**Background**

Operators of substations, tank farms and solar parks want daily inspection flights without a crew on site. We are a small firm that builds to order, usually one unit for one customer. We need a weatherproof drone docking station, delivered with its quadcopter, that stores, launches, receives and charges the aircraft unattended. We expect to build about 40 a year.

The customer provides a flat concrete slab, a 230 V 10 A supply and a wired network. Weather data and satellite corrections arrive over that network from the site's own mast.

**Goals**

- Hold and centre a drone of up to 7 kg that has landed up to 40 mm off centre, lengthways and across.
- Recharge the supplied quadcopter within 90 minutes.
- Open or close within 40 s, in wind of up to 10 m/s.
- After a mains failure, stay awake for at least 1 hour and still be able to close.
- Let one technician exchange any electrical unit on site.

**Constraints**

- Open, everything stays within a slab of 2.4 x 1.2 m. Shut, it is no taller than 1.2 m.
- Mass with the drone: 170 kg at most. Two people roll it into place.
- IP54 when shut. Air temperature -10 to +35 °C. When shut it must survive a 35 m/s storm.
- Mains power: 800 W at most.
- No moving edge may press on a person with more than 150 N.
- Cost to make, with the quadcopter: 12,000 euros at most.

## Design

**What the slab, the storm and the drone ask for**

1. *Anchor it.* At 35 m/s the pressure is 0.6 × 35² = 735 Pa. On the long side that gives 735 × 1.3 × 1.12 m² = 1,070 N, acting 0.58 m up: 620 N m. The weight resists with 131 kg × 9.81 × 0.368 m = 473 N m, so the station would tip. Each of the four levelling feet therefore takes two M8 anchors.

2. *Size the shelter round the propellers.* The rotors stand 732 mm apart on the diagonal and their discs are 330 mm across. They reach 443 mm from the centre line, so the inner side walls stand at 480.5 mm. The shut roof is 1,085 mm high.

**Getting the roof away from the propellers**

3. *Two cover halves, each on a four-bar linkage.* A plain hinge at the rim, opened 90°, leaves each half standing 550 mm above the pad, higher than the propellers. Opened 180°, the half becomes an upturned bowl that fills with rain. The four-bar lowers the half as it turns it 87°. Its highest edge then stands about 160 mm above the pad, its lowest about 135 mm above the slab, and the station is 2,168 mm long.

4. *Aluminium covers, 1.5 mm.* A cover weighs about 8 kg. At the open end its centre falls about 0.7 m per radian of crank: 78 N × 0.7 m = 55 N m, plus about 5 for the arms. A steel skin would add some 11 kg and bring this to about 135 N m, nearly all that the drive gives.

5. *One motor and one cross shaft per cover.* An actuator on each side would need synchronising. Here a worm gearbox in the middle turns a 25 mm shaft with a crank at each end.
   - Motor: 0.16 N m × 2,000 × 0.47 = 150 N m. The driver's limit gives 230 N m, the gearbox's rating.
   - Wind at half stroke: 60 Pa × 1.3 × 0.67 m² × 0.53 m per radian = 28 N m.
   - Shaft: 115 N m per side on the 21 mm left under the keyway is 63 MPa.
   - Crank: 115 N m on 42 x 10 mm of 6061 is 39 MPa.
   - Bearings: under 1 kN. A 25 mm insert bearing takes about 14 kN; the pins' acetal bushes get up to 8 MPa, to be checked against their maker's limit.
   - Structure: folded 3 mm steel towers carry the bearings. A welded 4 mm plate takes the gearbox's torque to the frame.

   The worm and the motor's spring-applied brake hold the cover without power. Open guide arms rest on rubber rollers, so a load on an open cover goes into the frame.

6. *Limit the force by torque.* The driver backs off at 40 N m above the torque learnt for each angle. The foot of the seam moves 0.33 m per radian near shut, so the force there is about 120 N in still air. Wind alone stays below the trip.

**Catching and charging the drone**

7. *Two L-shaped forks on the pad's diagonal.* Bars closing in X and then in Y need two drives. Two forks on one left-and-right screw centre both directions at once.
   - Need: a 7 kg drone at friction 0.4 takes 27 N. The driver's current limit gives each fork 35 N, 70 N in all. At 100 N a fork, a jaw that is blocked alone would take the screw's full 200 N, and since it moves on the diagonal, one prong would press with 200 N × √2 = 283 N.
   - Screw: 70 N × 3 mm / (2π × 0.35) = 0.10 N m, against the stepper's 1.2 N m. The two nuts pull the screw against itself, so its bearings carry little.
   - Fork stem: a blocked prong's 99 N × 61 mm on 52 x 4 mm is 44 MPa.

   The Tr12 x 3 thread locks itself. Travel is 120 mm, which is 85 mm in X and in Y. The landing beacons leave 53 mm beside a skid.

8. *Charge through the forks.* A sprung pin in each fork's acetal jaw meets a brass button in a skid's end, so clamping also connects. The charger stays dead until it senses the battery the right way round.

**Keeping water out**

9. *Seal the rim, drain the seam.* The covers press an EPDM lip down by 5 mm. The right cover has a gutter under the left one's edge, so it shuts first. Every bay of the floor has a drain. The covers' louvres air the drone, and a thermoelectric cooler serves the electrics bay.

**The quadcopter**

10. *Aluminium tubes and a printed hull.* Allowing 6 kg, each rotor lifts 14.7 N. That takes 124 W ideally and about 210 W at 60 % efficiency; the motor gives 0.35 N m × 817 rad/s = 286 W. Aluminium booms can be welded to the motor masts and cost less than carbon.

**Making 40 a year**

A 10,000 euro mould would add 250 euros to each of a year's hulls, so no plastic piece has its own mould.

- Frame: S235 tube, 30 and 25 mm square, sawn and welded. Panel holes are drilled afterwards through templates; 5 mm holes for M4 screws take up weld error.
- Panels, covers, tray and forks: 5052 sheet, cut and folded. Each cover's end, corners and sides are one sheet, with relieved mitres in the rim flange.
- Cranks and guide arms: 10 mm 6061 plate, laser-cut, with reamed seats. Each crank's dowel holes are reamed together with its hub.
- Bosses, pins, hubs and motor caps: turned.
- Screw blocks, motor mount and nut blocks: milled.
- Hull, lid, skid caps and beacon posts: printed in ASA, which stands sunlight.
- Bought: gearboxes, motors, bearings, rails, screw, seals, casters, feet and electrical units.

**Wires**

The covers carry none. The pad's ten leads share one plug beside the door. Each charging lead hangs in a loop and climbs its fork's stem. Motor leads run inside the booms, charging leads inside the legs.

**Assembly and service**

1. Weld, drill and coat the frame; set its rivet nuts.
2. Fit floor, casters, feet, batteries and pillars.
3. Fit bulkheads, bearings, gearboxes, shafts and motors.
4. Fit the two tested electrics plates, then the arms.
5. Build the pad on the bench, screw it to its four pillars and plug it in.
6. Fit panels, door and rim seal.
7. Pin on the covers. Stand each shut on spacers, then tighten its pivots, which can move 2 mm in the skin.
8. Stand the drone on the pad. On site, roll, level and anchor the station.

For service, four screws and one plug free the pad, and the units on both electrics plates then face the open bay. Each wall also comes off alone.

**Check**

- Slab, open: met, 2,168 x 1,037 mm over stop buttons and door lock, on 2,400 x 1,200. While both covers swing, the length passes through about 2,295 mm.
- Height, shut: met, 1,085 mm of 1,200.
- Mass: to be tested. The budget is 131 kg; adding up the pieces points nearer 150 kg. Rolling it with two people on 50 mm casters is to be tested too.
- 7 kg drone, 40 mm off centre: met, with 53 mm free at the tightest place.
- Recharge: 10 Ah at 10 A is 60 minutes plus the taper; to be tested.
- Opening or closing: met, 29 s at worst, which leaves 11 s for a warning buzzer that isn't in the model yet. The cranks turn at 9° a second, creep the last 10° at 1° a second, and the left cover waits.
- Wind of 10 m/s: 28 N m against a 40 N m trip; to be tested.
- Mains failure: met by calculation, 7.2 Ah × 0.6 / 2 A = 2.2 hours; closing takes 10 A × 29 s, under 0.1 Ah of it. A trip of the station's own breaker counts as a mains failure too, because the auxiliary contacts that stop the drives sit on a separate main switch ahead of it. On the breaker they would stop the drives at a trip, and the covers couldn't close. Switch, contacts and breaker take five modules of 18 mm, so their box is 100 mm wide.
- One technician: to be tested; the pad weighs about 14 kg.
- IP54 and temperature: to be tested. The louvres' 30 ppi foam won't stop fine dust and needs a finer mat; the bay's heat is to be set against the cooler's capacity.
- Storm: the uplift on the windward anchors is about 200 N in all, with the roof's suction still to be added; anchors and shut covers are to be tested.
- Power: (420 + 252 W) / 0.9 = 747 W; to be tested while the backup batteries recharge. Only 48 W is left for them, so the charger must pause while the covers run.
- Edge force: about 120 N calculated at the foot of the seam in still air, to be tested. Missed there with a 10 m/s wind behind the cover: 60 Pa × 1.3 × 0.48 m² × 0.47 m per radian adds 18 N m, which makes about 175 N. Missed under the opening cranks: over the top rail they come down by only 0.12 m per radian at its outer edge and 0.08 at its inner one, so about 330 to 500 N. Both places need a pressure-sensitive edge or a guard. Missed under the covers' rim: halfway along a side it comes down by only about 0.16 m per radian near shut, so 40 N m can press with 250 N. Towards the end of the side it comes down by only about 0.09 m per radian, which makes about 450 N. A pressure-sensitive edge must stop and reverse the cover there, but the top rail has little room for one: the seal leaves 14 mm of it free, and along the sides the shut rim covers only 2.5 mm of that, 5 mm above the rail. To be worked out are an edge that lies under the rim, perhaps in one profile with the seal, and the force that is left when it has stopped the cover. At the forks not yet shown: 70 N × √2 = 99 N on a blocked prong, or 141 N if the screw's efficiency is 0.5 and not the guessed 0.35. The two forks' 70 N is still over twice the 27 N that the drone takes; both forces are to be measured, and the current limit set to suit.
- Cost: not costed, so not shown; parts and hours must be added up against the 12,000 euros. Cut-and-folded sheet, printed hulls, aluminium booms, one motor per cover and one screw for both forks serve it.

Weak spots:
- IP54 can hold only with covers and door shut. Rain on the open station relies on the tray, its rubber aprons and the drains.
- A drone that lands turned half round doesn't charge. It must take off and land again; that routine is still to be written.
- Hover lasts only about 11 minutes: 222 Wh × 0.8 × 0.85 / 830 W. The customer is still to be asked whether that covers a round.
- If one side jams and the torque watch fails, 230 N m in one hub would crush its key seat. The driver's limit must come down towards 150 N m.

Open points, not yet in the model that follows:
- Rim edge, and protection at seam and cranks: holds up its release, because it protects people.
- Warning buzzer, finer mat behind the louvres, and the cover drivers' lower limit: still to be added.

design.py (build123d, millimetres) builds the pieces and their assembly, and ends with product, the parts list, where each made piece names the folder of its shop programs. Its other words: bodies: what moves as one, the first standing still; joins: how the copies of a body hold; joints: a tree, each at 0 in the pose drawn; stops: copies that meet at the end of a range; loops: pins that close a linkage; couples: gears, screws, belts and cables; cables: drawn only; order: each copy with the way it comes from, and how far; show: about six seconds of the product at work; bends: pressed aside as the other moves; carries: the load of its use; yearly: how many are made in a year; spec: the ratings, loads, sizes and flows of such a product; drives: what moves each axis; tools: tool points with their payload; tolerances: datums, sizes and fits that matter, by piece. Part 1 of 4:

FILE: design.py
"""Drone docking station: an eight-sided cabinet, two covers on four-bar linkages, a pad with two centring forks, and its quadcopter."""

import cmath
import math
from contextlib import contextmanager

from build123d import *


# ---------------------------------------------------------------- frame
CAB_X, CAB_Y, CAB_CORNER = 538, 468, 129  # half length, half width, corner cut
BASE_Z, TOP_Z = 75, 580
TUBE, INNER_TUBE, TUBE_WALL, TUBE_R = 30, 25, 2, 3
RING_MITRE = 22.5
RIVET_NUT, ACCESS_HOLE = {4: (6, 10), 10: (13, 21)}, 10  # by thread: hole and length
WALL_LENGTH = {"side": 2 * (CAB_X - CAB_CORNER), "end": 2 * (CAB_Y - CAB_CORNER), "corner": CAB_CORNER * math.sqrt(2)}
PANEL_SCREWS = {"side": (-360, -120, 120, 360), "end": (-290, 0, 290), "corner": (-55, 55)}
FLOOR_SCREWS = {"side": (-200, 200), "end": (-145, 145), "corner": (), "floor": (-440, -150, 150, 440)}
RING_Z = (BASE_Z + TUBE / 2, TOP_Z - TUBE / 2)
POST_LENGTH = TOP_Z - BASE_Z - 2 * TUBE
BAY_X, BAY_Y, BAY_TOP = 270, 288, 510  # middles of the bay posts, top of their rails
BAY_FOOT, BAY_HEAD = BASE_Z + INNER_TUBE, BAY_TOP - INNER_TUBE
BAY_RAIL_Z = (BASE_Z + INNER_TUBE / 2, BAY_TOP - INNER_TUBE / 2)
BULKHEAD_SCREW_Z = (130, 455)
PLATE_SCREW_X = (-220, 100, 220)
FRAME_HOLE, PANEL_JOINT = 5, 1.5  # play for a sheet's M4 screws on the welded frame, and the gap between two walls
CORNER_PLATE, CORNER_PLATE_X, CORNER_PLATE_Y = 5, 257, 298.5
FLOOR_LAP, FLOOR_LAP_X, FLOOR_GAP = (25, 137, 3), 255.5, 2  # a strip over the joint of floor and corner plate
DRAIN, CORNER_DRAIN_AT = 12, (440, 325)
FLOOR_DRAIN_AT = [(s * 450, k * 200) for s in (1, -1) for k in (1, -1)] + [(0, 370), (0, -370), (-150, 0)]  # one or two in each bay
CASTER_AT, CASTER_HOLES, CASTER_WHEEL, CASTER_HEIGHT, CASTER_PLATE = (397, 389), 44, 50, 68, 3
FOOT_AT, FOOT_D, FOOT_BOSS_D, FOOT_BOSS_H, FOOT_THREAD, FOOT_NUT_H = (476, 368), 60, 30, 30, 16, 8
FOOT_BASE, FOOT_NECK, FOOT_H, ANCHOR_HOLES = 12, 18, 61, 42  # tops of base, hexagon and stud; two M8 anchors in each foot hold the station in a storm
TOWER_X, TOWER_Y, TOWER_TOP, TOWER_T, TOWER_FLANGE = (275, 398), 405, 450, 3, 80
TOWER_TIE_HOLES = ((25, 190), (32, 140), (62, 160))  # from the web, height
SEAL_W, SEAL_H, SEAL_T = 12, 10, 1.5  # EPDM profiles: a lip on the rim and a hollow one in the seam

# ---------------------------------------------------------------- panels and door
PANEL = 1.5
HANDLE_Z, HANDLE, HANDLE_CUT, HANDLE_DEPTH = 515, (130, 60), (110, 44), 18
DOOR_W, DOOR_H, DOOR_Z = 716, 420, 334
TRACK, TRACK_WALL, TRACK_BACK, GROOVE_W, GROOVE_DEPTH = 20, 2, 9, 6, 9.5
GROOVE_AT = (TRACK_WALL, TRACK - TRACK_WALL - GROOVE_W)
LINER_BASE, LINER_SLOT, WEEP, WEEP_X = 1.5, 3.2, 4, (-240, -80, 80, 240)  # flocked run channel in the grooves, and their weep holes
TRACK_SCREWS, JAMB_SCREWS, TRACK_SCREW_INSET = (-300, 0, 300), (-140, 140), 6
SASH_W, SASH_T, SASH_BORDER, PANE_T, LOCK_X = 360, 3, 26, 2, 54
SASH_LAP, SASH_PLAY = GROOVE_DEPTH - LINER_BASE, 1.5
SASH_H = DOOR_H - 2 * (TRACK - SASH_LAP) - SASH_PLAY
SASH_REACH = DOOR_W / 2 - (TRACK - SASH_LAP)
EAR_W, LOCK_THREAD, PILE, PILE_H, PILE_X = 24, 8, 7, 5.5, 12
DOOR_SWITCH, DOOR_SWITCH_HOLES, DOOR_TAG, DOOR_TAG_INSET = (36, 36, 13), 22, (14, 30, 2), 18  # one for each leaf
KEEPER_X = 2 * (SASH_W - SASH_REACH) - LOCK_X  # the hole for the lock's bolt
LEAF_TRAVEL = {"right leaf": 2 * SASH_REACH - SASH_W, "left leaf": 2 * SASH_REACH - SASH_W + KEEPER_X - EAR_W / 2}
COOLER_AT, COOLER_CUT, COOLER_HOLES = (110, 190), (202, 112), (222, 100)  # (x, z) in the product
DUCT, DUCT_WINDOW, DUCT_HOLES, DUCT_GASKET, DUCT_SQUEEZE = (250, 140), (220, 90), (160, 112), (11, 6), 2  # from the cooler into the bay
DUCT_WEEP = (12, 6)  # lets the cooler's condensate off the duct's floor
STOP_BUTTON_AT, STOP_BOX_HOLES = ((-250, 450), (250, 450)), 48
BREAKER_AT, BREAKER, BREAKER_HOLES, PANEL_EARTH_AT = (195, 200), (100, 120, 70), (116, 128), (115, 200)  # main switch and breaker, under the sweep of the crank
BREAKER_GLANDS, BREAKER_GLAND_L = ((-15, -57.5), (15, -57.5), (15, -21.5)), 20  # cord in, mains out, stop loop: along the wall and outward
GLAND_AT = ((-BREAKER_AT[0] - BREAKER_GLANDS[0][0], CAB_Y + PANEL + BREAKER_GLANDS[0][1]), (-116, -240))  # mains, network
PORT, BULKHEAD_PORT_AT = 55, (235, 295)  # holes for grommets
PAD_SOCKET, PAD_SOCKET_AT, PAD_SOCKET_HOLES, PAD_PLUG_H = (44, 84, 36), (-225, 396), 64, 52  # (y, z) on the right bulkhead, beside the door

# ---------------------------------------------------------------- covers, measured shut, from the seam and the rim
RIM_Z, SEAM_GAP = 585, 2
SKIN, SKIN_R = 1.5, 2
COVER_X, COVER_Y, COVER_H = 552 - SKIN, 482 - SKIN, 500 - SKIN  # inside
COVER_CORNER, FACET_DROP = 137, 104
ROOF_CORNER = COVER_CORNER + FACET_DROP * math.sqrt(2)
SETBACK = SKIN_R * math.tan(math.radians(22.5))  # of a 45 degree bend
RIB, RIB_X, RIM_W, RIM_RELIEF = 20, 38, 28, 2
RIM_LEAD, RIM_LEAD_ANGLE = 12, 30  # the turned-up edge on which a cover rides onto the rim seal
RIM_LEAD_RELIEF = 10  # from each mitre, room for the punch that folds the corner
LIP, LIP_INSET, LAP, ROOF_BAR_WALL = 30, 6, 14, 2  # LAP: the flat of the flanges that are spot-welded to the skin
FOLD = SKIN + SKIN_R  # what a square bend takes from each of its legs
PIVOT_FLOAT = 2  # each cover pivot can be moved so far in the skin
LOUVRE_L, LOUVRE_W, LOUVRE_H = 150, 16, 8  # the punch leaves their ends mitred, not round
LOUVRE_Z = tuple(72 + 35 * k for k in range(6))
FILTER = (180, 220, 5)  # mat behind the louvres

# ---------------------------------------------------------------- linkage of the right cover, as (x, z)
CRANK_PIVOT, GUIDE_PIVOT = (330, 305), (345, 380)
CRANK_PIN_SHUT, GUIDE_PIN_SHUT = (75, 675), (75, 880)
CRANK_SWING = 80
CRANK_BENDS, GUIDE_BENDS = ((280, 600), (570, 655)), ((341, 668), (692, 680))  # open
ARM_W, ARM_T, ARM_BEND_R, CRANK_EYE = 42, 10, 25, 66
GUIDE_Y, CRANK_Y = 407, 423  # inner faces
PIN_D, PIN_PLAY, PIN_HEAD, PIN_HEAD_H, PIN_TIP = 12, 0.04, 20, 2.5, 2
CLIP_GROOVE, CLIP_GROOVE_W = 10, 1.3  # for DIN 6799-10
BUSH_D, BUSH_FLANGE, BUSH_FLANGE_T, THRUST_T, END_PLAY = 14, 20, 1, 1.5, 0.5
SHIM = 1  # under each E-clip; chosen at assembly, from 0.2 to 2, for the end play
BOSS_FLANGE, BOSS_FLANGE_T, BOSS_D, BOSS_CIRCLE = 48, 7, 20, 35
PIVOT_BAR_W, PIVOT_BAR_T = 48, 8
BAR_FACE = COVER_Y + SKIN + PIVOT_BAR_T
SHORT_BOSS = COVER_Y - (CRANK_Y + ARM_T + BUSH_FLANGE_T + END_PLAY)
LONG_BOSS = COVER_Y - (GUIDE_Y + ARM_T + BUSH_FLANGE_T + END_PLAY)
CRANK_PIN_GRIP = BAR_FACE - (CRANK_Y - THRUST_T - END_PLAY) + SHIM
GUIDE_PIN_GRIP = BAR_FACE - (GUIDE_Y - THRUST_T - END_PLAY) + SHIM
TOWER_PIN_HEAD_Y = GUIDE_Y + ARM_T + BUSH_FLANGE_T
TOWER_PIN_GRIP = TOWER_PIN_HEAD_Y - (TOWER_Y - TOWER_T - SHORT_BOSS) + SHIM
BUFFER_Z, BUFFER_D, BUFFER_L, BUFFER_BEVEL, BUFFER_STUD = 524, 60, 32, 1, 25  # the open guide arm lies on it with its whole thickness, and the open fork stops short of its end
ARM_SWITCH_AT = ((363, 432), (290, 361))  # open, shut


def open_linkage():
    """The four-bar with its crank swung open: both cover pins, and how far the cover has turned."""
    a, b, p, q = (complex(*v) for v in (CRANK_PIVOT, GUIDE_PIVOT, CRANK_PIN_SHUT, GUIDE_PIN_SHUT))
    crank_pin = a + (p - a) * cmath.rect(1, -math.radians(CRANK_SWING))
    guide, coupler, span = abs(q - b), abs(q - p), abs(crank_pin - b)
    spread = math.acos((guide**2 + span**2 - coupler**2) / (2 * guide * span))
    guide_pin = b + cmath.rect(guide, cmath.phase(crank_pin - b) - spread)
    swing = -math.degrees(cmath.phase((guide_pin - crank_pin) / (q - p)))
    return (crank_pin.real, crank_pin.imag), (guide_pin.real, guide_pin.imag), swing


CRANK_PIN, GUIDE_PIN, COVER_SWING = open_linkage()
COVER_PINS = [(x, z - RIM_Z) for x, z in (CRANK_PIN_SHUT, GUIDE_PIN_SHUT)]

# ---------------------------------------------------------------- cover drive
SHAFT_D, SHAFT_PILOT = 25, 4  # the ends stand out of the hubs and centre the cranks
SHAFT_LENGTH = 2 * (CRANK_Y + SHAFT_PILOT)
KEY_W, KEY_H, KEYWAY_W, KEYWAY_DEPTH, HUB_KEYWAY, HUB_KEYWAY_W = 8, 7, 7.97, 4, 15.8, 8.04  # DIN 6885 for a 25 shaft, P9 in the shaft
HUB_KEY, GEAR_KEY = 22, 80  # the hub keys are square-ended, in keyways that run out at the shaft's ends
HUB_KEY_Y = CRANK_Y - HUB_KEY / 2
END_KEYWAY = (CRANK_Y - HUB_KEY - KEY_W / 2, SHAFT_LENGTH / 2 + KEY_W)
KEYWAYS = [(-END_KEYWAY[1], -END_KEYWAY[0]), (-GEAR_KEY / 2, GEAR_KEY / 2), END_KEYWAY]
DOWEL_D, DOWEL_L = 8, 24  # two clock each crank to its hub and carry the torque; their holes are reamed through both, and the two stay a pair
HUB_D, HUB_T, HUB_SLEEVE, HUB_CIRCLE = 64, 16, 36, 50
BEARING_HOLES, BEARING_FLANGE_T = 70, 14  # UCF205
GEARBOX_FACE, GEARBOX_SPIGOT, GEARBOX_CIRCLE, WORM_OFFSET, WORM_FLANGE_X, GEARBOX_PLATE = 51.5, 80, 95, 63, -95, 4  # NMRV063
MOTOR_FLANGE, MOTOR_CIRCLE, MOTOR_SPIGOT, MOTOR_SHAFT, WORM_RATIO = 105, 85, 70, 14, 40  # IEC 71 B14 flange
ENCODER_CIRCLE, ENCODER_PLATE, ENCODER_SCREW_Z = 60, 3, (275, 335)

# ---------------------------------------------------------------- pad
PAD_Z, DECK, DECK_T = 585, (700, 552), 3
TRAY, TRAY_T, TRAY_R, TRAY_H = (800, 624), 2, 2, 36
TRAY_Z = PAD_Z - DECK_T - TRAY_T  # underside
TARGET_RINGS, SCRIBE_W, SCRIBE_DEPTH = (222, 186), 0.4, 0.3  # the target that the drone's camera lands by
PILLAR_X, PILLAR_D, PILLAR_THREAD = (150, -235), 20, 13
PILLAR_AT = [(s * x, -s * BAY_Y) for s in (1, -1) for x in PILLAR_X]
DECK_SCREW_AT = [(x, y) for x in (-335, 335) for y in (-261, 261)]
SENSOR_AT, SENSOR_BASE, SENSOR_BASE_T, SENSOR_HOLES = (327, 80), (38, 44), 6, 18
BEACON_AT, BEACON, BEACON_HOLES = (107, 76), (26, 36, 52), 24
BEACON_FIELD, BEACON_FIELD_Z, BEACON_FIELD_DEPTH, BEACON_EYE, BEACON_EYE_Z = 28, (4, 40), 0.8, 6, 33  # a sunk field in each broad face, and an eye in the inner one
APRON, APRON_Z = (510, 54, 2), 530  # hangs from the tray over an electrics plate, against rain while the covers are open
RADIO_X, RADIO_Z, RADIO_HOLES = -185, 563, 90
RADIO, RADIO_DROP, RADIO_LID, RADIO_LID_LIP = (122, 52, 32), 12, 4, 1.5
SKID_X, SKID_END, SKID_CAP_D = 183, 170, 20
BUTTON_D, BUTTON_FACE, BUTTON_H, BUTTON_STEM, BUTTON_STEM_L = 16, 10, 2, 4, 9  # charging contact in each end of a skid
FORK_T, FORK_R, FORK_Z, FORK_TRAVEL = 4, 4, 586, 120
FORK_SPARE = 1.5  # travel left when the jaws meet the skids: the drone stops the forks, not the stop screws
JAW_X, JAW_Y, JAW_W, JAW_H, JAW_BEVEL = SKID_X + SKID_CAP_D / 2, -SKID_END - BUTTON_H, 16, 12, 3  # faces that meet the skid
PRONG_W, PRONG_END = 40, (40, -5)
STEM_X, STEM_KNEE_Y, STEM_Y, STEM_FOOT = (266, 318), (-290, -268), -319, 26
JAW_SCREW_AT = [(x, JAW_Y - JAW_W / 2) for x in (60, 160)] + [(JAW_X + JAW_W / 2, y) for y in (-25, -140)]
GLIDE_AT, GLIDE_D, GLIDE_T = ((90, -184), (204, -55)), 12, 0.8
STEM_SCREW_AT = [(x, -295) for x in (279, 305)]

# ---------------------------------------------------------------- centring drive: s along the pad's diagonal, t across it
BEAM_T, BEAM_S, BEAM_WIDE, BEAM_NARROW = 8, 350, 86, 36
BEAM_Z = TRAY_Z - BEAM_T
BEAM_SCREW_AT = [(k * s, k * t) for k in (1, -1) for s, t in ((300, -15), (260, 70), (100, -15))]
RAIL_T, RAIL_S, RAIL_LENGTH, RAIL_PITCH = 52, 200, 280, 60  # HGR15
RAIL_HOLES = [RAIL_PITCH * k for k in range(-2, 3)]
CARRIAGE_S, CARRIAGE_L, CARRIAGE_H, CARRIAGE_HOLES = (95, 185), 61, 28, 26  # HGH15CA
STOP_SCREW_AT = [(CARRIAGE_S[0] - CARRIAGE_L / 2 - 5 - FORK_SPARE, RAIL_T - 13.5), (CARRIAGE_S[1] + CARRIAGE_L / 2 + 5 + FORK_TRAVEL, RAIL_T - 13.5)]
FORK_SWITCH_S, FORK_SWITCH_T, FORK_SWITCH_HOLES = (75, 325), 77, 14
SLIDER_T, SLIDER_W = 10, 38
SLIDER_Z = BEAM_Z - CARRIAGE_H - SLIDER_T
SCREW_DROP, SCREW_D, SCREW_LEAD, SCREW_S, JOURNAL = 30, 12, 3, 185, 8
SCREW_Z = BEAM_Z - SCREW_DROP
NUT_S, NUT_D, NUT_HOLES, NUT_BLOCK_T, NUT_BLOCK_H, NUT_BLOCK_ARM, NUT_BLOCK_SCREW_T = 32, 22, 32, 15, 46, 12, (42, 62)
SCREW_BLOCK_T, SCREW_BLOCK_BORE, BLOCK_SCREW_T = 12, 18, 12
MOUNT_S, MOUNT_T, STEPPER_HOLES, STEPPER_PILOT = -240, 10, 47.14, 38.1  # NEMA 23
MOUNT_BORE = STEPPER_PILOT + 0.1
NUT_BORE, NUT_SCREW_HOLE = NUT_D + 1.2, 5.5  # each nut finds the screw's line, and is tightened there with the forks open
CLIP_AT = (388, -245)  # holds a charging lead under the tray

# ---------------------------------------------------------------- electrics
PLATE_T, PLATE_Z = 3, (80, 508)
POWER_PLATE_X, CONTROL_PLATE_X = (-255, 255), (-135, 255)
DIN_Z, DIN_LENGTH, DIN_SCREWS = 380, 450, (-205, 205)  # TS 35 x 7.5
DIN_UNITS = {"Mains terminal": (-210, 20, 50, 66), "Surge protector": (-140, 36, 90, 68), "Power supply": (-70, 86, 125, 129),
             "Backup unit": (10, 55, 125, 100), "Safety relay": (60, 23, 100, 114), "Contactor": (100, 45, 80, 85), "Terminal row": (160, 62, 50, 48)}  # x, width, height, depth
END_CLAMP_X, END_CLAMP_W = (-117.5, -22.5, 42, 195.5), 9
FLAT_UNITS = {"Charger": (200, 95, 50), "Cover driver": (86, 60, 28), "Fork driver": (96, 70, 34), "Computer": (120, 100, 45), "Router": (100, 75, 28)}
EAR, EAR_T = 12, 2
POWER_UNITS = (("Charger", -140, 165),)
CONTROL_UNITS = (("Computer", 165, 395), ("Cover driver", -70, 250), ("Fork driver", 58, 250), ("Cover driver", 186, 250), ("Router", 160, 140))
EARTH_AT, FRAME_EARTH_X, POWER_PORT_AT = (-240, 440), 205, ((215, 300), (-210, 270))
CLINCH_HOLE, STANDOFF_HOLE, STANDOFF = 5.4, 4.2, 12  # self-clinching M4 nuts and M3 standoffs
SMALL_BUSH, LARGE_BUSH = 7, 11  # holes for cable bushes
BOARD, BOARD_T, BOARD_HOLES, BOARD_AT, BOARD_Z = (140, 100), 1.6, (130, 90), (-40, 395), STANDOFF - PLATE_T
PLUG_ROW, PLUG_PITCH, PLUG_COLUMN = 40, 15, 62
TOP_PLUGS = ("forks open", "forks clamped", "right beacon", "right brake", "right skid", "left brake", "left beacon", "left skid")
BOTTOM_PLUGS = ("right open", "right shut", "right encoder", "drivers", "charger", "left encoder", "left open", "left shut")
BOARD_PLUGS = {name: (PLUG_PITCH * (k - 3.5), s * PLUG_ROW) for s, row in ((1, TOP_PLUGS), (-1, BOTTOM_PLUGS)) for k, name in enumerate(row)}
BOARD_PLUGS.update({"supply": (-PLUG_COLUMN, 12), "stop": (-PLUG_COLUMN, -12), "computer": (PLUG_COLUMN, 0)})
BATTERY, BATTERY_AT, STRAP_T, STRAP_W, STRAP_FOOT, STRAP_TONGUE = (65, 151, 94), (150, -200), 2, 40, 24, 40  # their terminal ends lie against the floor rail
STRAP_PAD, STRAP_Z, FUSE_HOLDER = (100, 36, 3), BATTERY[2] + 2, (40, 14, 20)

# ---------------------------------------------------------------- drone
HULL_X, HULL_Y, HULL_CORNER, HULL_Z, TUB_H, LID_H, LID_BEVEL, HULL_WALL, HULL_FLOOR = 118, 160, 43, 835, 115, 10, 6, 2.4, 3
BOOM_Z, BOOM_D, BOOM_WALL, BOOM_REACH, BOOM_SEAT, BOOM_SCREW = 892, 20, 1.5, 199, 36, 20
BOOM_LENGTH = BOOM_SEAT + BOOM_REACH - 5
BOOM_ROOTS = [((sx * (HULL_X - 20.5), sy * (HULL_Y - 22.5)), math.degrees(math.atan2(sy, sx))) for sx, sy in ((1, 1), (-1, 1), (-1, -1), (1, -1))]
MAST_D, MAST_WALL, MAST_Z = 30, 2, (775, 968)
CAP_D, CAP_TOP, CAP_SKIRT, CAP_HOLE, CAP_LEAD_HOLE, ROTOR_CIRCLE = 35, 4, 12, 10, 6.5, 19
ROTOR_H, PROP_D, PROP_HUB_H, PROP_HOLES = 31, 330, 10, 15
LEG_D, LEG_WALL, LEG_LEAN, LEG_FROM, LEG_TO = 14, 1.5, 18, 10, 286
SKID_D, SKID_WALL, SKID_CAP_L, SKID_CAP_END = 12, 1.5, 20, 6
TEE_D, TEE_FOOT, TEE_BEVEL, TEE_SOCKET, TEE_LEAD_HOLE = 18, 8, 4, 22, 8  # TEE_FOOT: from its lower end to the skid's axis
SKID_Z = PAD_Z + SKID_CAP_D / 2
PACK, SHELF, SHELF_T, SHELF_HOLES, LID_HOLES, CAMERA_Y = (66, 170, 60), (104, 200), 2, (88, 140), (100, 304), -120
LID_SCREW_HOLE = 4  # for M3, with room for lid and tub to shrink unlike
VENT, VENT_X, VENT_Y = (3, 56), (58, 68, 78), 56  # slots in the floor beside the battery
POWER_BUTTON_Y, ANTENNA, ANTENNA_Y = 120, (35, 35, 7), 120
GLUE_GAP = 0.2

# ---------------------------------------------------------------- threads
PITCH = {3: 0.5, 4: 0.7, 5: 0.8, 6: 1, 8: 1.25, 10: 1.5, 16: 2}
CLEAR = {3: 3.4, 4: 4.5, 5: 5.5, 6: 6.6, 8: 9, 10: 11}
LEAD_IN = 0.5
X, Y, Z = Vector(1, 0, 0), Vector(0, 1, 0), Vector(0, 0, 1)
CUT = Mode.SUBTRACT


# ================================================================ features
def block(x, y, z, mode=Mode.ADD):
    """A box between two values on each axis; a single number is a width about zero."""
    (x0, x1), (y0, y1), (z0, z1) = (sorted(v) if isinstance(v, tuple) else (-v / 2, v / 2) for v in (x, y, z))
    with Locations((x0, y0, z0)):
        Box(x1 - x0, y1 - y0, z1 - z0, align=Align.MIN, mode=mode)


def rods(starts, way, d, length, mode=Mode.ADD):
    with Locations(*[Plane(Vector(p), z_dir=way).location for p in starts]):
        Cylinder(d / 2, length, align=(Align.CENTER, Align.CENTER, Align.MIN), mode=mode)


def rod(start, way, d, length, mode=Mode.ADD):
    rods([start], way, d, length, mode)


def holes(starts, way, d, depth):
    if starts:
        rods(starts, way, d, depth, CUT)


def cones(starts, way, d, angle):
    with Locations(*[Plane(Vector(p), z_dir=way).location for p in starts]):
        Cone(d / 2, 0, d / 2 / math.tan(math.radians(angle / 2)), align=(Align.CENTER, Align.CENTER, Align.MIN), mode=CUT)


def lead_in(starts, way, d):
    cones(starts, way, d + 2 * LEAD_IN, 90)


def seats(starts, way, d, depth):
    """Reamed holes with a lead-in at each end."""
    holes(starts, way, d, depth)
    lead_in(starts, way, d)
    lead_in([Vector(p) + way * depth for p in starts], -way, d)


def blind_threads(starts, way, d, depth):
    """Tapped holes, drilled three pitches deeper than their thread."""
    core, drilled = d - PITCH[d], depth + 3 * PITCH[d]
    holes(starts, way, d, depth)
    holes(starts, way, core, drilled)
    cones([Vector(p) + way * drilled for p in starts], way, core, 118)


def countersunk(starts, way, d, depth):
    """Holes for ISO 10642 screws."""
    holes(starts, way, CLEAR[d], depth)
    cones(starts, way, 2.24 * d, 90)


def plate(plane, points, thickness, radius=0, mode=Mode.ADD):
    with BuildSketch(plane) as outline:
        Polygon(*points, align=None)
        if radius:
            fillet(outline.vertices(), radius)
    extrude(outline.sketch, thickness, dir=plane.z_dir, mode=mode)


def turned(profile):
    """Revolves a list of (radius, z) about Z."""
    with BuildSketch(Plane.XZ) as half:
        Polygon(*profile, align=None)
    revolve(half.sketch, Axis.Z)


def bend(plane, a, b, angle, thickness, radius):
    """Bends the sheet on that plane along its edge a to b (metal on the left; up if positive).
    Gives the plane of the flange: its origin lies at the middle of the bend's end, and y points along the flange."""
    corners = [plane.from_local_coords((*p, z)) for p, z in ((a, 0), (b, 0), (b, thickness), (a, thickness))]
    along = (corners[0] - corners[1]).normalized()
    axis = Axis(plane.from_local_coords((*a, thickness + radius if angle > 0 else -radius)), along if angle > 0 else -along)
    add(Solid.revolve(Face(Wire.make_polygon(corners)), abs(angle), axis))
    middle = axis.position + ((corners[0] + corners[1]) / 2 - axis.position).rotate(Axis((0, 0, 0), axis.direction), abs(angle))
    return Plane(middle, x_dir=along, z_dir=plane.z_dir.rotate(Axis((0, 0, 0), axis.direction), abs(angle)))


def flange(plane, a, b, angle, length, thickness, radius):
    """A bend and a plain flange; gives the flange's plane and its free edge."""
    half = math.dist(a, b) / 2
    plane = bend(plane, a, b, angle, thickness, radius)
    plate(plane, rectangle((-half, half), (0, length)), thickness)
    return plane, (half, length), (-half, length)


def rectangle(x, y):
    (x0, x1), (y0, y1) = (v if isinstance(v, tuple) else (-v / 2, v / 2) for v in (x, y))
    return [(x0, y0), (x1, y0), (x1, y1), (x0, y1)]


def octagon(x, y, corner, inset=0):
    x, y, corner = x - inset, y - inset, corner - inset * (2 - math.sqrt(2))
    half = [(x, corner - y), (x, y - corner), (x - corner, y), (corner - x, y)]
    return half + [(-u, -v) for u, v in half]


def circle(d, count, start=0, about=(0, 0)):
    turns = [math.radians(start + 360 * k / count) for k in range(count)]
    return [(about[0] + d / 2 * math.cos(a), about[1] + d / 2 * math.sin(a)) for a in turns]


def pair(spacing, about=(0, 0), angle=0):
    return circle(spacing, 2, angle, about)


def grid(width, height, about=(0, 0)):
    return [(about[0] + x, about[1] + y) for x, y in rectangle(width, height)]


def opposite(point):
    return [point, (-point[0], -point[1])]


def level(points, z):
    return [(x, y, z) for x, y in points]


def diagonal(s, t):
    """From the centring drive's s and t to x and y."""
    return (s + t) / math.sqrt(2), (t - s) / math.sqrt(2)


def mitre(length, width, height, angle):
    """Cuts both ends of a bar along X; its -Y side keeps the full length."""
    run = width * math.tan(math.radians(angle))
    plate(Plane.XY.offset(-height), [(-length / 2, -width / 2), (length / 2, -width / 2), (length / 2 - run, width / 2), (run - length / 2, width / 2)], 2 * height, mode=Mode.INTERSECT)


def square_tube(size, length, plane=Plane.YZ):
    with BuildSketch(plane) as section:
        RectangleRounded(size, size, TUBE_R)
        RectangleRounded(size - 2 * TUBE_WALL, size - 2 * TUBE_WALL, TUBE_R - TUBE_WALL, mode=CUT)
    extrude(section.sketch, length / 2, both=True)


def round_tube(d, wall, length):
    rod((0, 0, 0), Z, d, length)
    rod((0, 0, 0), Z, d - 2 * wall, length, CUT)


def hexagon(start, way, across, length, mode=Mode.ADD):
    plate(Plane(Vector(start), z_dir=way), circle(across / math.cos(math.pi / 6), 6), length, mode=mode)


def walls():
    """The cabinet's eight walls, anticlockwise from the front: kind and place (x along the wall, -y outward)."""
    corners = octagon(CAB_X, CAB_Y, CAB_CORNER)
    corners = corners[-2:] + corners[:-2]
    for k, (a, b) in enumerate(zip(corners, corners[1:] + corners[:1])):
        yield ("side", "corner", "end", "corner")[k % 4], Pos((a[0] + b[0]) / 2, (a[1] + b[1]) / 2) * Rot(0, 0, 45 * k)


# ================================================================ frame
def wall_seats(kind, under_floor=False):
    return [((x, -TUBE / 2, 0), -Y) for x in PANEL_SCREWS[kind]] + [((x, 0, -TUBE / 2), -Z) for x in FLOOR_SCREWS[kind] if under_floor]


BAY_MIDDLE = (BAY_FOOT + BAY_HEAD) / 2
PLATE_SEATS = [((x, -INNER_TUBE / 2, 0), -Y) for x in PLATE_SCREW_X]
RIVET_SEATS = {  # place and outward way of each M4 rivet nut
    "Side rail": wall_seats("side"),
    "End rail": wall_seats("end"),
    "Corner rail": wall_seats("corner"),
    "Side sill": wall_seats("side", under_floor=True),
    "End sill": wall_seats("end", under_floor=True),
    "Floor rail": PLATE_SEATS + [((x, 0, -INNER_TUBE / 2), -Z) for x in FLOOR_SCREWS["floor"]],
    "Cross rail": [((0, 0, -INNER_TUBE / 2), -Z)],
    "Bay post": [((-INNER_TUBE / 2, 0, z - BAY_MIDDLE), -X) for z in BULKHEAD_SCREW_Z] + [((0, INNER_TUBE / 2, z - BAY_MIDDLE), Y) for z in ENCODER_SCREW_Z],
    "Pad rail": PLATE_SEATS,
}
BUFFER_SEAT = (0, TUBE / 2, BUFFER_Z - sum(RING_Z) / 2)


def rivet_holes(piece):
    for at, way in RIVET_SEATS[piece]:
        holes([at], -way, RIVET_NUT[4][0], TUBE_WALL)


def ring_rail(piece, kind):
    with BuildPart() as rail:
        square_tube(TUBE, WALL_LENGTH[kind])
        mitre(WALL_LENGTH[kind], TUBE, TUBE, RING_MITRE)
        rivet_holes(piece)
    return rail.part


def make_side_rail():
    return ring_rail("Side rail", "side")


def make_end_rail():
    return ring_rail("End rail", "end")


def make_corner_rail():
    return ring_rail("Corner rail", "corner")


def make_side_sill():
    return ring_rail("Side sill", "side")


def make_end_sill():
    return ring_rail("End sill", "end")


def make_post():
    with BuildPart() as post:
        square_tube(TUBE, POST_LENGTH, Plane.XY)
        holes([BUFFER_SEAT], -Y, RIVET_NUT[10][0], TUBE_WALL)  # takes a buffer on the side walls, and vents the tube for welding
    return post.part


def make_floor_rail():
    with BuildPart() as rail:
        square_tube(INNER_TUBE, 2 * (CAB_X - TUBE))
        rivet_holes("Floor rail")
    return rail.part


def make_cross_rail():
    with BuildPart() as rail:
        square_tube(INNER_TUBE, 2 * BAY_Y - INNER_TUBE)
        rivet_holes("Cross rail")
    return rail.part


def make_bay_post():
    with BuildPart() as post:
        square_tube(INNER_TUBE, BAY_HEAD - BAY_FOOT, Plane.XY)
        rivet_holes("Bay post")
    return post.part


def make_pad_rail():
    """Its screws clamp the top wall alone; their heads pass through the bottom one."""
    with BuildPart() as rail:
        square_tube(INNER_TUBE, 2 * BAY_X + INNER_TUBE)
        for way, d in ((Z, CLEAR[5]), (-Z, ACCESS_HOLE)):
            holes([X * x + way * INNER_TUBE / 2 for x in (*PILLAR_X, FRAME_EARTH_X)], -way, d, TUBE_WALL)
        rivet_holes("Pad rail")
    return rail.part


def make_corner_plate():
    """Origin under the cabinet's middle; turned over for the other hand."""
    x, y, corner = CAB_X - 6, CAB_Y - 6, CAB_CORNER - 4  # set back for the weld
    with BuildPart() as corner_plate:
        plate(Plane.XY, [(CORNER_PLATE_X, CORNER_PLATE_Y), (x, CORNER_PLATE_Y), (x, y - corner), (x - corner, y), (CORNER_PLATE_X, y)], CORNER_PLATE, 4)
        holes(level(grid(CASTER_HOLES, CASTER_HOLES, CASTER_AT), 0), Z, 5, CORNER_PLATE)
        holes([(*FOOT_AT, 0)], Z, FOOT_THREAD + 2, CORNER_PLATE)
        holes([(*CORNER_DRAIN_AT, 0)], Z, DRAIN, CORNER_PLATE)
    return corner_plate.part


def make_floor_lap():
    with BuildPart() as strip:
        plate(Plane.XY, rectangle(*FLOOR_LAP[:2]), FLOOR_LAP[2])
    return strip.part


def barrel(d, length, bevel=0.5):
    """The outline of a plain turned piece, from its free end at z = length back to z = 0."""
    return [(d / 2 - bevel, length), (d / 2, length - bevel), (d / 2, bevel), (d / 2 - bevel, 0)]


def spun(outline):
    """Closes an outline to the axis and revolves it."""
    turned([(0, outline[0][1]), *outline, (0, outline[-1][1])])


FOOT_BOSS_OUTLINE = barrel(FOOT_BOSS_D, FOOT_BOSS_H)


def make_foot_boss():
    with BuildPart() as boss:
        spun(FOOT_BOSS_OUTLINE)
        holes([(0, 0, 0)], Z, FOOT_THREAD, FOOT_BOSS_H)
    return boss.part


def tower(hand):
    """A channel that carries a flange bearing and a guide arm's pin. Its web lies on XY about the shaft; hand 1 has its flanges on +Z."""
    x0, x1 = (x - CRANK_PIVOT[0] for x in (TOWER_X[0] + 2 * TOWER_T, TOWER_X[1] - 2 * TOWER_T))
    y0, y1 = BASE_Z - CRANK_PIVOT[1], TOWER_TOP - CRANK_PIVOT[1]
    pivot, *switches = [(x - CRANK_PIVOT[0], z - CRANK_PIVOT[1]) for x, z in (GUIDE_PIVOT, *ARM_SWITCH_AT)]
    with BuildPart() as channel:
        plate(Plane.XY, rectangle((x0, x1), (y0, y1)), TOWER_T)
        for a, b in (((x1, y0), (x1, y1)), ((x0, y1), (x0, y0))):
            flange(Plane.XY, a, b, 90 * hand, TOWER_FLANGE, TOWER_T, TOWER_T)
        holes([(0, 0, 0)], Z, HUB_SLEEVE + 9, TOWER_T)
        holes(level(grid(BEARING_HOLES, BEARING_HOLES), 0), Z, CLEAR[10], TOWER_T)
        holes([(*pivot, 0)], Z, PIN_D + 0.5, TOWER_T)
        holes(level(circle(BOSS_CIRCLE, 3, 90, pivot), 0), Z, 5, TOWER_T)  # for self-clinching studs
        holes([(x0 - 2 * TOWER_T, z - CRANK_PIVOT[1], hand * (inward + 5)) for inward, z in TOWER_TIE_HOLES], X, 9, TOWER_X[1] - TOWER_X[0])
        if hand < 0:
            holes(level(switches, 0), Z, 8, TOWER_T)  # M8 x 1
    return channel.part


def make_plain_tower():
    return tower(1)


def make_switch_tower():
    return tower(-1)


def make_gearbox_plate():
    """Takes the gearbox's torque down to the cross rail and the end sill."""
    near, sill, far = (x - CRANK_PIVOT[0] for x in (BAY_X - 9, CAB_X - TUBE - 4, CAB_X - 6))
    low, high = BAY_FOOT - CRANK_PIVOT[1], BASE_Z + TUBE - CRANK_PIVOT[1]
    with BuildPart() as gusset:
        plate(Plane.XY, [(near, low), (sill, low), (sill, high), (far, high), (far, high + 20), (55, 55), (near + 14, 55), (near, 40)], GEARBOX_PLATE)
        plate(Plane.XY, [(near + 28, low + 28), (sill - 25, low + 28), (75, -75), (near + 28, -75)], GEARBOX_PLATE, 8, CUT)
        holes([(0, 0, 0)], Z, GEARBOX_SPIGOT + 0.5, GEARBOX_PLATE)
        holes(level(circle(GEARBOX_CIRCLE, 4, 45), 0), Z, CLEAR[8], GEARBOX_PLATE)
    return gusset.part


# ================================================================ panels, door and bay
def wall_sheet(kind):
    """x along the wall, y the height above the floor, z outward."""
    plate(Plane.XY, rectangle(WALL_LENGTH[kind] - PANEL_JOINT, (BASE_Z, TOP_Z)), PANEL)
    holes([(x, z, 0) for x in PANEL_SCREWS[kind] for z in RING_Z], Z, FRAME_HOLE, PANEL)


JAMB_SCREW_X = DOOR_W / 2 - TRACK_SCREW_INSET
DOOR_SCREW_AT = [(x, DOOR_Z + s * (DOOR_H / 2 - TRACK_SCREW_INSET)) for s in (-1, 1) for x in TRACK_SCREWS] + [(s * JAMB_SCREW_X, DOOR_Z + z) for s in (-1, 1) for z in JAMB_SCREWS]
DOOR_SWITCH_SCREW_AT = grid(2 * JAMB_SCREW_X, DOOR_SWITCH_HOLES, (0, DOOR_Z))
COOLER_ON_WALL = (-COOLER_AT[0], COOLER_AT[1])


def make_front_panel():
    with BuildPart() as panel:
        wall_sheet("side")
        plate(Plane.XY, grid(DOOR_W - 2 * TRACK + 4, DOOR_H - 2 * TRACK + 4, (0, DOOR_Z)), PANEL, 2, CUT)
        holes(level(DOOR_SCREW_AT + DOOR_SWITCH_SCREW_AT, 0), Z, CLEAR[4], PANEL)
    return panel.part


def make_rear_panel():
    with BuildPart() as panel:
        wall_sheet("side")
        plate(Plane.XY, grid(*COOLER_CUT, COOLER_ON_WALL), PANEL, 2, CUT)
        plate(Plane.XY, grid(BREAKER[0] + 2, BREAKER[1] + 2, BREAKER_AT), PANEL, 2, CUT)
        holes(level(grid(*COOLER_HOLES, COOLER_ON_WALL) + grid(*BREAKER_HOLES, BREAKER_AT), 0), Z, CLEAR[4], PANEL)
        holes([(*PANEL_EARTH_AT, 0)], Z, CLEAR[5], PANEL)
        for at in STOP_BUTTON_AT:
            holes(level(pair(STOP_BOX_HOLES, at), 0), Z, CLEAR[4], PANEL)
            holes([(*at, 0)], Z, LARGE_BUSH, PANEL)
    return panel.part


def make_end_panel():
    with BuildPart() as panel:
        wall_sheet("end")
    return panel.part


def make_corner_panel():
    with BuildPart() as panel:
        wall_sheet("corner")
        plate(Plane.XY, grid(*HANDLE_CUT, (0, HANDLE_Z)), PANEL, 2, CUT)
    return panel.part


FLOOR_SCREW_AT = (
    [tuple((place * Pos(x, TUBE / 2)).position)[:2] for kind, place in walls() for x in FLOOR_SCREWS[kind]]
    + [(x, y) for x in FLOOR_SCREWS["floor"] for y in (-BAY_Y, BAY_Y)]
    + opposite((BAY_X, 0))
)
STRAP_SPAN = 2 * (BATTERY[0] + 3 * STRAP_T + STRAP_FOOT - 9)
FLOOR_STUD = 4  # holes for self-clinching studs


def make_floor():
    """Every edge laps a tube or a floor lap, on a bead of sealant."""
    x, y, a, b = CAB_X - 2, CAB_Y - 2, CORNER_PLATE_X - FLOOR_GAP, CORNER_PLATE_Y - FLOOR_GAP
    half = [(x, -b), (x, b), (a, b), (a, y), (-a, y), (-a, b)]
    with BuildPart() as floor:
        plate(Plane.XY, half + [(-u, -v) for u, v in half], PANEL, 3)
        holes(level(FLOOR_SCREW_AT, 0), Z, FRAME_HOLE, PANEL)
        holes(level(pair(STRAP_SPAN, BATTERY_AT), 0), Z, FLOOR_STUD, PANEL)
        holes(level(GLAND_AT, 0), Z, 16.3, PANEL)
        holes(level(FLOOR_DRAIN_AT, 0), Z, DRAIN, PANEL)
    return floor.part


def track_section():
    """Outline and hollow of the two-groove door profile, as (toward the opening, outward)."""
    edge, root = TRACK / 2, TRACK / 2 - GROOVE_DEPTH
    comb = [p for at in GROOVE_AT for p in ((edge, at), (root, at), (root, at + GROOVE_W), (edge, at + GROOVE_W))]
    return [(-edge, 0), (edge, 0), *comb, (edge, TRACK), (-edge, TRACK)], rectangle((TRACK_WALL - edge, root - TRACK_WALL), (TRACK_BACK, TRACK - TRACK_WALL))


def door_profile(length, screws, weeps=()):
    outline, hollow = track_section()
    with BuildPart() as profile:
        plate(Plane.YZ.offset(-length / 2), outline, length)
        plate(Plane.YZ.offset(-length / 2), hollow, length, mode=CUT)
        mitre(length, TRACK, TRACK, 45)
        holes([(x, TRACK_SCREW_INSET - TRACK / 2, 0) for x in screws], Z, 4, TRACK_BACK)
        holes([(x, -TRACK / 2, at + GROOVE_W / 2) for x in weeps for at in GROOVE_AT], Y, WEEP, TRACK)
    return profile.part


def make_door_sill():
    return door_profile(DOOR_W, TRACK_SCREWS, WEEP_X)


def make_door_track():
    return door_profile(DOOR_W, TRACK_SCREWS)


def make_door_jamb():
    return door_profile(DOOR_H, (*JAMB_SCREWS, -DOOR_SWITCH_HOLES / 2, DOOR_SWITCH_HOLES / 2))


def sash(ear_x):
    """x from the edge where the leaves meet; an ear reaches from that stile to a hole at ear_x."""
    root = SASH_BORDER / 2
    with BuildPart() as frame:
        with BuildSketch():
            with Locations((SASH_W / 2, 0)):
                RectangleRounded(SASH_W, SASH_H, 2)
                RectangleRounded(SASH_W - 2 * SASH_BORDER, SASH_H - 2 * SASH_BORDER, 3, mode=CUT)
            SlotCenterPoint(((root + ear_x) / 2, 0), (ear_x, 0), EAR_W)
        extrude(amount=SASH_T)
        holes([(ear_x, 0, 0)], Z, LOCK_THREAD + 0.4, SASH_T)
    return frame.part


def make_lock_sash():
    return sash(LOCK_X)


def make_keeper_sash():
    return sash(KEEPER_X)


def pane(nut_holes):
    lap = SASH_LAP + 2
    with BuildPart() as sheet:
        plate(Plane.XY, rectangle((lap, SASH_W - lap), SASH_H - 2 * lap), PANE_T, 3)
        holes(nut_holes, Z, EAR_W - 5, PANE_T)
    return sheet.part


def make_lock_pane():
    return pane([(LOCK_X, 0, 0)])


def make_plain_pane():
    return pane([])


PAD_SOCKET_SCREW_AT = pair(PAD_SOCKET_HOLES, (-PAD_SOCKET_AT[0], PAD_SOCKET_AT[1]))


def make_bulkhead():
    """x across the cabinet, y the height above the floor."""
    with BuildPart() as bulkhead:
        plate(Plane.XY, rectangle(2 * BAY_Y + 20, (BAY_FOOT + 7, BAY_HEAD - 2)), PANEL, 3)
        holes([(0, CRANK_PIVOT[1] + WORM_OFFSET, 0)], Z, 124, PANEL)  # for the gear motor
        holes([(s * BULKHEAD_PORT_AT[0], BULKHEAD_PORT_AT[1], 0) for s in (-1, 1)], Z, PORT, PANEL)
        holes([(s * BAY_Y, z, 0) for s in (-1, 1) for z in BULKHEAD_SCREW_Z], Z, FRAME_HOLE, PANEL)
        holes(level(PAD_SOCKET_SCREW_AT, 0), Z, CLEAR[4], PANEL)
    return bulkhead.part


def ear_holes(name, x, z):
    return pair(FLAT_UNITS[name][0] + EAR, (x, z))


def unit_holes(units):
    return [p for unit in units for p in ear_holes(*unit)]


def electrics_sheet(span, screws, clinch_nuts):
    plate(Plane.XY, rectangle(span, PLATE_Z), -PLATE_T, 4)
    holes([(x, z, 0) for x in screws for z in BAY_RAIL_Z], -Z, FRAME_HOLE, PLATE_T)
    holes(level(clinch_nuts, 0), -Z, CLINCH_HOLE, PLATE_T)


POWER_PLATE_SCREWS, CONTROL_PLATE_SCREWS = (PLATE_SCREW_X[0], PLATE_SCREW_X[2]), (-PLATE_SCREW_X[0], -PLATE_SCREW_X[1])
POWER_NUT_AT, CONTROL_NUT_AT = unit_holes(POWER_UNITS) + [(x, DIN_Z) for x in DIN_SCREWS], unit_holes(CONTROL_UNITS)


def make_power_plate():
    with BuildPart() as sheet:
        electrics_sheet(POWER_PLATE_X, POWER_PLATE_SCREWS, POWER_NUT_AT)
        holes([(*EARTH_AT, 0)], -Z, CLEAR[5], PLATE_T)
        holes(level(POWER_PORT_AT, 0), -Z, PORT, PLATE_T)
        plate(Plane.XY, grid(*DUCT_WINDOW, COOLER_AT), -PLATE_T, 6, CUT)
        holes(level(grid(*DUCT_HOLES, COOLER_AT), 0), -Z, CLEAR[4], PLATE_T)
    return sheet.part


DUCT_LENGTH = CAB_Y - (BAY_Y + INNER_TUBE / 2 + PLATE_T) - DUCT_GASKET[1] + DUCT_SQUEEZE


def make_duct_half():
    """A long and a short wall of the duct, about its axis; the flange on z = 0 lies on the power plate."""
    roof, half, edge = Plane((0, DUCT[1] / 2 - SKIN, 0), x_dir=-X, z_dir=Y), DUCT[0] / 2, DUCT[1] - FOLD - SKIN
    with BuildPart() as duct:
        plate(roof, rectangle((FOLD - half, half - SKIN), (FOLD, DUCT_LENGTH)), SKIN)
        side = bend(roof, (FOLD - half, DUCT_LENGTH), (FOLD - half, FOLD), -90, SKIN, SKIN_R)
        plate(side, rectangle((-(DUCT_LENGTH + FOLD) / 2, (DUCT_LENGTH - FOLD) / 2), (0, edge)), SKIN)
        plate(side, rectangle(DUCT_WEEP[0], (edge - DUCT_WEEP[1], edge)), SKIN, mode=CUT)
        flange(roof, (FOLD + RIM_RELIEF - half, FOLD), (half - FOLD - RIM_RELIEF, FOLD), -90, (DUCT[1] - DUCT_WINDOW[1]) / 2 - FOLD, SKIN, SKIN_R)
        holes(level(pair(DUCT_HOLES[0], (0, DUCT_HOLES[1] / 2)), 0), Z, CLEAR[4], SKIN)
    return duct.part


def make_control_plate():
    with BuildPart() as sheet:
        electrics_sheet(CONTROL_PLATE_X, CONTROL_PLATE_SCREWS, CONTROL_NUT_AT)
        holes(level(grid(*BOARD_HOLES, BOARD_AT), 0), -Z, STANDOFF_HOLE, PLATE_T)
    return sheet.part


def make_controller_board():
    with BuildPart() as board:
        plate(Plane.XY, rectangle(*BOARD), BOARD_T)
        holes(level(grid(*BOARD_HOLES), 0), Z, 3.2, BOARD_T)
    return board.part


def make_battery_strap():
    half, reach, top = BATTERY[0] - 1.5, BATTERY[1] / 2 - 1.5, Plane.XY.offset(STRAP_Z)
    with BuildPart() as strap:
        plate(top, rectangle(2 * half, STRAP_W), STRAP_T)
        plate(top, rectangle(STRAP_TONGUE, (0, reach)), STRAP_T)  # at the end that has no terminals
        flange(top, (STRAP_TONGUE / 2, reach), (-STRAP_TONGUE / 2, reach), -90, 16, STRAP_T, STRAP_T)
        for s in (1, -1):
            leg = flange(top, (s * half, -s * STRAP_W / 2), (s * half, s * STRAP_W / 2), -90, STRAP_Z - 3 * STRAP_T, STRAP_T, STRAP_T)
            flange(*leg, 90, STRAP_FOOT, STRAP_T, STRAP_T)
        holes(level(pair(STRAP_SPAN), 0), Z, CLEAR[4], STRAP_T)
    return strap.part


# ================================================================ covers: x from the seam, z from the rim
def louvre(plane, drop, mode):
    """The solid under a hood that opens toward -y."""
    base = [Vector(x, y, drop) for x, y in rectangle(LOUVRE_L, LOUVRE_W)]
    ridge = [Vector(s * (LOUVRE_L / 2 - LOUVRE_H), -LOUVRE_W / 2, drop + LOUVRE_H) for s in (-1, 1)]
    sides = (base[::-1], [base[0], base[1], ridge[1], ridge[0]], [base[1], base[2], ridge[1]], [base[2], base[3], ridge[0], ridge[1]], [base[3], base[0], ridge[0]])
    add(plane * Solid(Shell([Face(Wire.make_polygon(side)) for side in sides])), mode=mode)


def rim_flange(sheet, a, b, mitred=(True, True), lead_in=True):
    """Folds the lower edge of a wall inward, from a to b; an end that meets the next flange is relieved and mitred.
    A flange that crosses the rim seal as the cover shuts has a lead-in; one that slides along it needs none."""
    half, flat, slope = math.dist(a, b) / 2, RIM_W - SKIN_R, math.tan(math.radians(RING_MITRE))
    square = (RIM_RELIEF - 0.2) / slope
    first, last = ([(s * half, 0), (s * half, square), (s * (half - (flat - square) * slope), flat)] if cut else [(s * half, 0), (s * half, flat)] for s, cut in zip((1, -1), mitred))
    rim = bend(sheet, a, b, -90, SKIN, SKIN_R)
    plate(rim, first + last[::-1], SKIN)
    if lead_in:
        root = first[-1][0] - RIM_LEAD_RELIEF
        tip = root - RIM_LEAD * slope
        plate(bend(rim, (root, flat), (-root, flat), -RIM_LEAD_ANGLE, SKIN, SKIN_R), [(-root, 0), (root, 0), (tip, RIM_LEAD), (-tip, RIM_LEAD)], SKIN)

def cover_wall(rim_start):
    """End, corners and sides in one folded sheet, with the flange that lies on the rim seal from x = rim_start on."""
    end = Plane((COVER_X, 0, 0), x_dir=Y, z_dir=X)
    half, eave = COVER_Y - COVER_CORNER - SETBACK, COVER_H - FACET_DROP
    corner_length, side_length = COVER_CORNER * math.sqrt(2) - 2 * SETBACK, COVER_X - COVER_CORNER - SETBACK - SEAM_GAP
    middle = (eave + FOLD) / 2
    with BuildPart() as wall:
        plate(end, [(-half, FOLD), (half, FOLD), (half, eave), (COVER_Y - ROOF_CORNER, COVER_H), (ROOF_CORNER - COVER_Y, COVER_H), (-half, eave)], SKIN)
        rim_flange(end, (RIM_RELIEF - half, FOLD), (half - RIM_RELIEF, FOLD))
        for s, a, b in ((1, (half, FOLD), (half, eave)), (-1, (-half, eave), (-half, FOLD))):
            corner, *edge = flange(end, a, b, -45, corner_length, SKIN, SKIN_R)
            side, low = bend(corner, *edge, -45, SKIN, SKIN_R), s * (middle - FOLD)
            outline = [(FOLD, 0), (FOLD, side_length), (COVER_H, side_length), (COVER_H, ROOF_CORNER - COVER_CORNER - SETBACK), (eave, 0)]
            plate(side, [(s * (middle - z), along) for z, along in outline], SKIN)
            rim_flange(corner, *[(low, RIM_RELIEF), (low, corner_length - RIM_RELIEF)][::s])
            rim_flange(side, *[(low, RIM_RELIEF), (low, side_length + SEAM_GAP - rim_start)][::s], (True, False)[::s], lead_in=False)
        for z in LOUVRE_Z:
            louvre(Plane((COVER_X, 0, z), x_dir=Y, z_dir=X), SKIN, Mode.ADD)
            louvre(Plane((COVER_X, 0, z), x_dir=Y, z_dir=X), 0, CUT)
        holes([(x, -BAR_FACE, z) for x, z in COVER_PINS], Y, PIN_D + 2 * PIVOT_FLOAT, 2 * BAR_FACE)
        holes([(x, -BAR_FACE, z) for pin in COVER_PINS for x, z in circle(BOSS_CIRCLE, 3, 90, pin)], Y, 5 + 2 * PIVOT_FLOAT, 2 * BAR_FACE)
    return wall.part


def make_right_cover_wall():
    return cover_wall(SEAM_GAP)


def make_left_cover_wall():
    return cover_wall(RIB_X + SKIN)


def make_cover_roof():
    """The roof, with both corner facets folded down."""
    roof = Plane.XY.offset(COVER_H)
    cut = ROOF_CORNER + SETBACK * math.sqrt(2)
    half, slope = ROOF_CORNER / math.sqrt(2) - SETBACK, FACET_DROP * math.sqrt(2) - SETBACK
    ridges = [((COVER_X - cut, -COVER_Y), (COVER_X, cut - COVER_Y)), ((COVER_X, COVER_Y - cut), (COVER_X - cut, COVER_Y))]
    with BuildPart() as sheet:
        plate(roof, [(SEAM_GAP, -COVER_Y), *ridges[0], *ridges[1], (SEAM_GAP, COVER_Y)], SKIN)
        for a, b in ridges:
            a, b = (tuple(Vector(p) + (Vector(q) - Vector(p)).normalized() * (math.dist(p, q) / 2 - half + 2))[:2] for p, q in ((a, b), (b, a)))
            eave = COVER_CORNER / math.sqrt(2)
            plate(bend(roof, a, b, -45, SKIN, SKIN_R), [(2 - half, 0), (half - 2, 0), (half - 2, 3), (eave, slope), (-eave, slope), (2 - half, 3)], SKIN)
    return sheet.part


def arch(outer, inner):
    """A band along the seam, between two insets from the cover's inside, as (y, z)."""
    a, b = ([(s * (COVER_Y - inset), z) for s, z in ((-1, 0), (-1, COVER_H - inset), (1, COVER_H - inset), (1, 0))] for inset in (outer, inner))
    return a + b[::-1]


SIDE_GUTTER_LENGTH, SEAM_RIB_LENGTH, ROOF_BAR_LENGTH = COVER_H - RIB + FOLD - SKIN, COVER_H - RIB - SKIN, 2 * COVER_Y - 1


def gutter(length, lip_ear=0, back_ear=0, lap_short=0, notch=0):
    """The channel that runs under the other cover's edge. It lies along Y with the skin on z = 0; its two walls may reach an ear past its floor."""
    bottom, half, near, far = Plane.XY.offset(-RIB), length / 2, SEAM_GAP - LIP + SKIN_R, SEAM_GAP - SKIN_R
    back_h, lap = RIB - 2 * FOLD, half + back_ear - lap_short
    with BuildPart() as channel:
        plate(bottom, rectangle((near, far), length), SKIN)
        plate(bend(bottom, (near, half), (near, -half), 90, SKIN, SKIN_R), rectangle(length + 2 * lip_ear, (0, RIB - FOLD - LIP_INSET)), SKIN)
        back = bend(bottom, (far, -half), (far, half), 90, SKIN, SKIN_R)
        plate(back, rectangle(length + 2 * back_ear, (0, back_h)), SKIN)
        flange(back, (lap, back_h), (-lap, back_h), -90, LAP, SKIN, SKIN_R)
        for s in (1, -1) if notch else ():  # the water runs in and out here
            block((near + 4, far - 4), (s * (half - notch), s * half), (-RIB, SKIN - RIB), CUT)
    return channel.part


def make_roof_gutter():
    return gutter(2 * (COVER_Y - RIB), lip_ear=RIB - LIP_INSET, back_ear=RIB - 0.5)


def make_side_gutter():
    return gutter(SIDE_GUTTER_LENGTH, lap_short=FOLD, notch=SKIN_R)


def make_roof_bar():
    """Carries the left roof's free edge and the seam seal."""
    with BuildPart() as bar:
        block(RIB, ROOF_BAR_LENGTH, RIB)
        block(RIB - 2 * ROOF_BAR_WALL, ROOF_BAR_LENGTH, RIB - 2 * ROOF_BAR_WALL, CUT)
    return bar.part


def make_seam_rib():
    """An angle along Y with the skin on z = 0; the seam seal lies on its face at x = 0."""
    lap, half = Plane.XY.offset(-SKIN), SEAM_RIB_LENGTH / 2
    with BuildPart() as rib:
        plate(lap, rectangle((-SKIN_R - LAP, -SKIN_R), SEAM_RIB_LENGTH), SKIN)
        flange(lap, (-SKIN_R, -half), (-SKIN_R, half), -90, RIB - FOLD, SKIN, SKIN_R)
    return rib.part


# ================================================================ linkage
def arm_blank(pivot, bends, pin):
    """A bent bar about its ground pivot; gives the place of its cover pin."""
    path = [(x - pivot[0], z - pivot[1]) for x, z in (pivot, *bends, pin)]
    with BuildSketch() as outline:
        with BuildLine():
            FilletPolyline(*path, radius=ARM_BEND_R)
            offset(amount=ARM_W / 2)
        make_face()
    extrude(outline.sketch, ARM_T, dir=Z)
    return path[-1]


def make_crank():
    with BuildPart() as crank:
        pin = arm_blank(CRANK_PIVOT, CRANK_BENDS, CRANK_PIN)
        rod((0, 0, 0), Z, CRANK_EYE, ARM_T)
        seats([(*pin, 0)], Z, BUSH_D, ARM_T)
        holes([(0, 0, 0)], Z, SHAFT_D + 0.3, ARM_T)
        holes(level(circle(HUB_CIRCLE, 4, 45), 0), Z, CLEAR[6], ARM_T)
        seats(level(pair(HUB_CIRCLE), 0), Z, DOWEL_D, ARM_T)
    return crank.part


def make_guide_arm():
    with BuildPart() as arm:
        pin = arm_blank(GUIDE_PIVOT, GUIDE_BENDS, GUIDE_PIN)
        seats([(0, 0, 0), (*pin, 0)], Z, BUSH_D, ARM_T)
    return arm.part


def make_pivot_bar():
    pins = pair(math.dist(*COVER_PINS), angle=90)
    with BuildPart() as bar:
        plate(Plane.XY, rectangle(PIVOT_BAR_W, math.dist(*COVER_PINS) + PIVOT_BAR_W + 4), PIVOT_BAR_T, 8)
        holes(level(pins, 0), Z, PIN_D + 0.5, PIVOT_BAR_T)
        holes([(*p, 0) for pin in pins for p in circle(BOSS_CIRCLE, 3, 90, pin)], Z, 5, PIVOT_BAR_T)
    return bar.part


def stepped(small, large, shoulder, length, bevel=0.5):
    """The outline of a flanged piece, from its small end."""
    return [(small / 2 - bevel, length), (small / 2, length - bevel), (small / 2, shoulder), (large / 2 - bevel, shoulder), (large / 2, shoulder - bevel), (large / 2, bevel), (large / 2 - bevel, 0)]


def boss_outline(length):
    return stepped(BOSS_D, BOSS_FLANGE, BOSS_FLANGE_T, length)


def pivot_boss(length):
    with BuildPart() as boss:
        spun(boss_outline(length))
        seats([(0, 0, 0)], Z, PIN_D, length)
        holes(level(circle(BOSS_CIRCLE, 3, 90), 0), Z, CLEAR[5], BOSS_FLANGE_T)
    return boss.part


def make_short_boss():
    return pivot_boss(SHORT_BOSS)


def make_long_boss():
    return pivot_boss(LONG_BOSS)
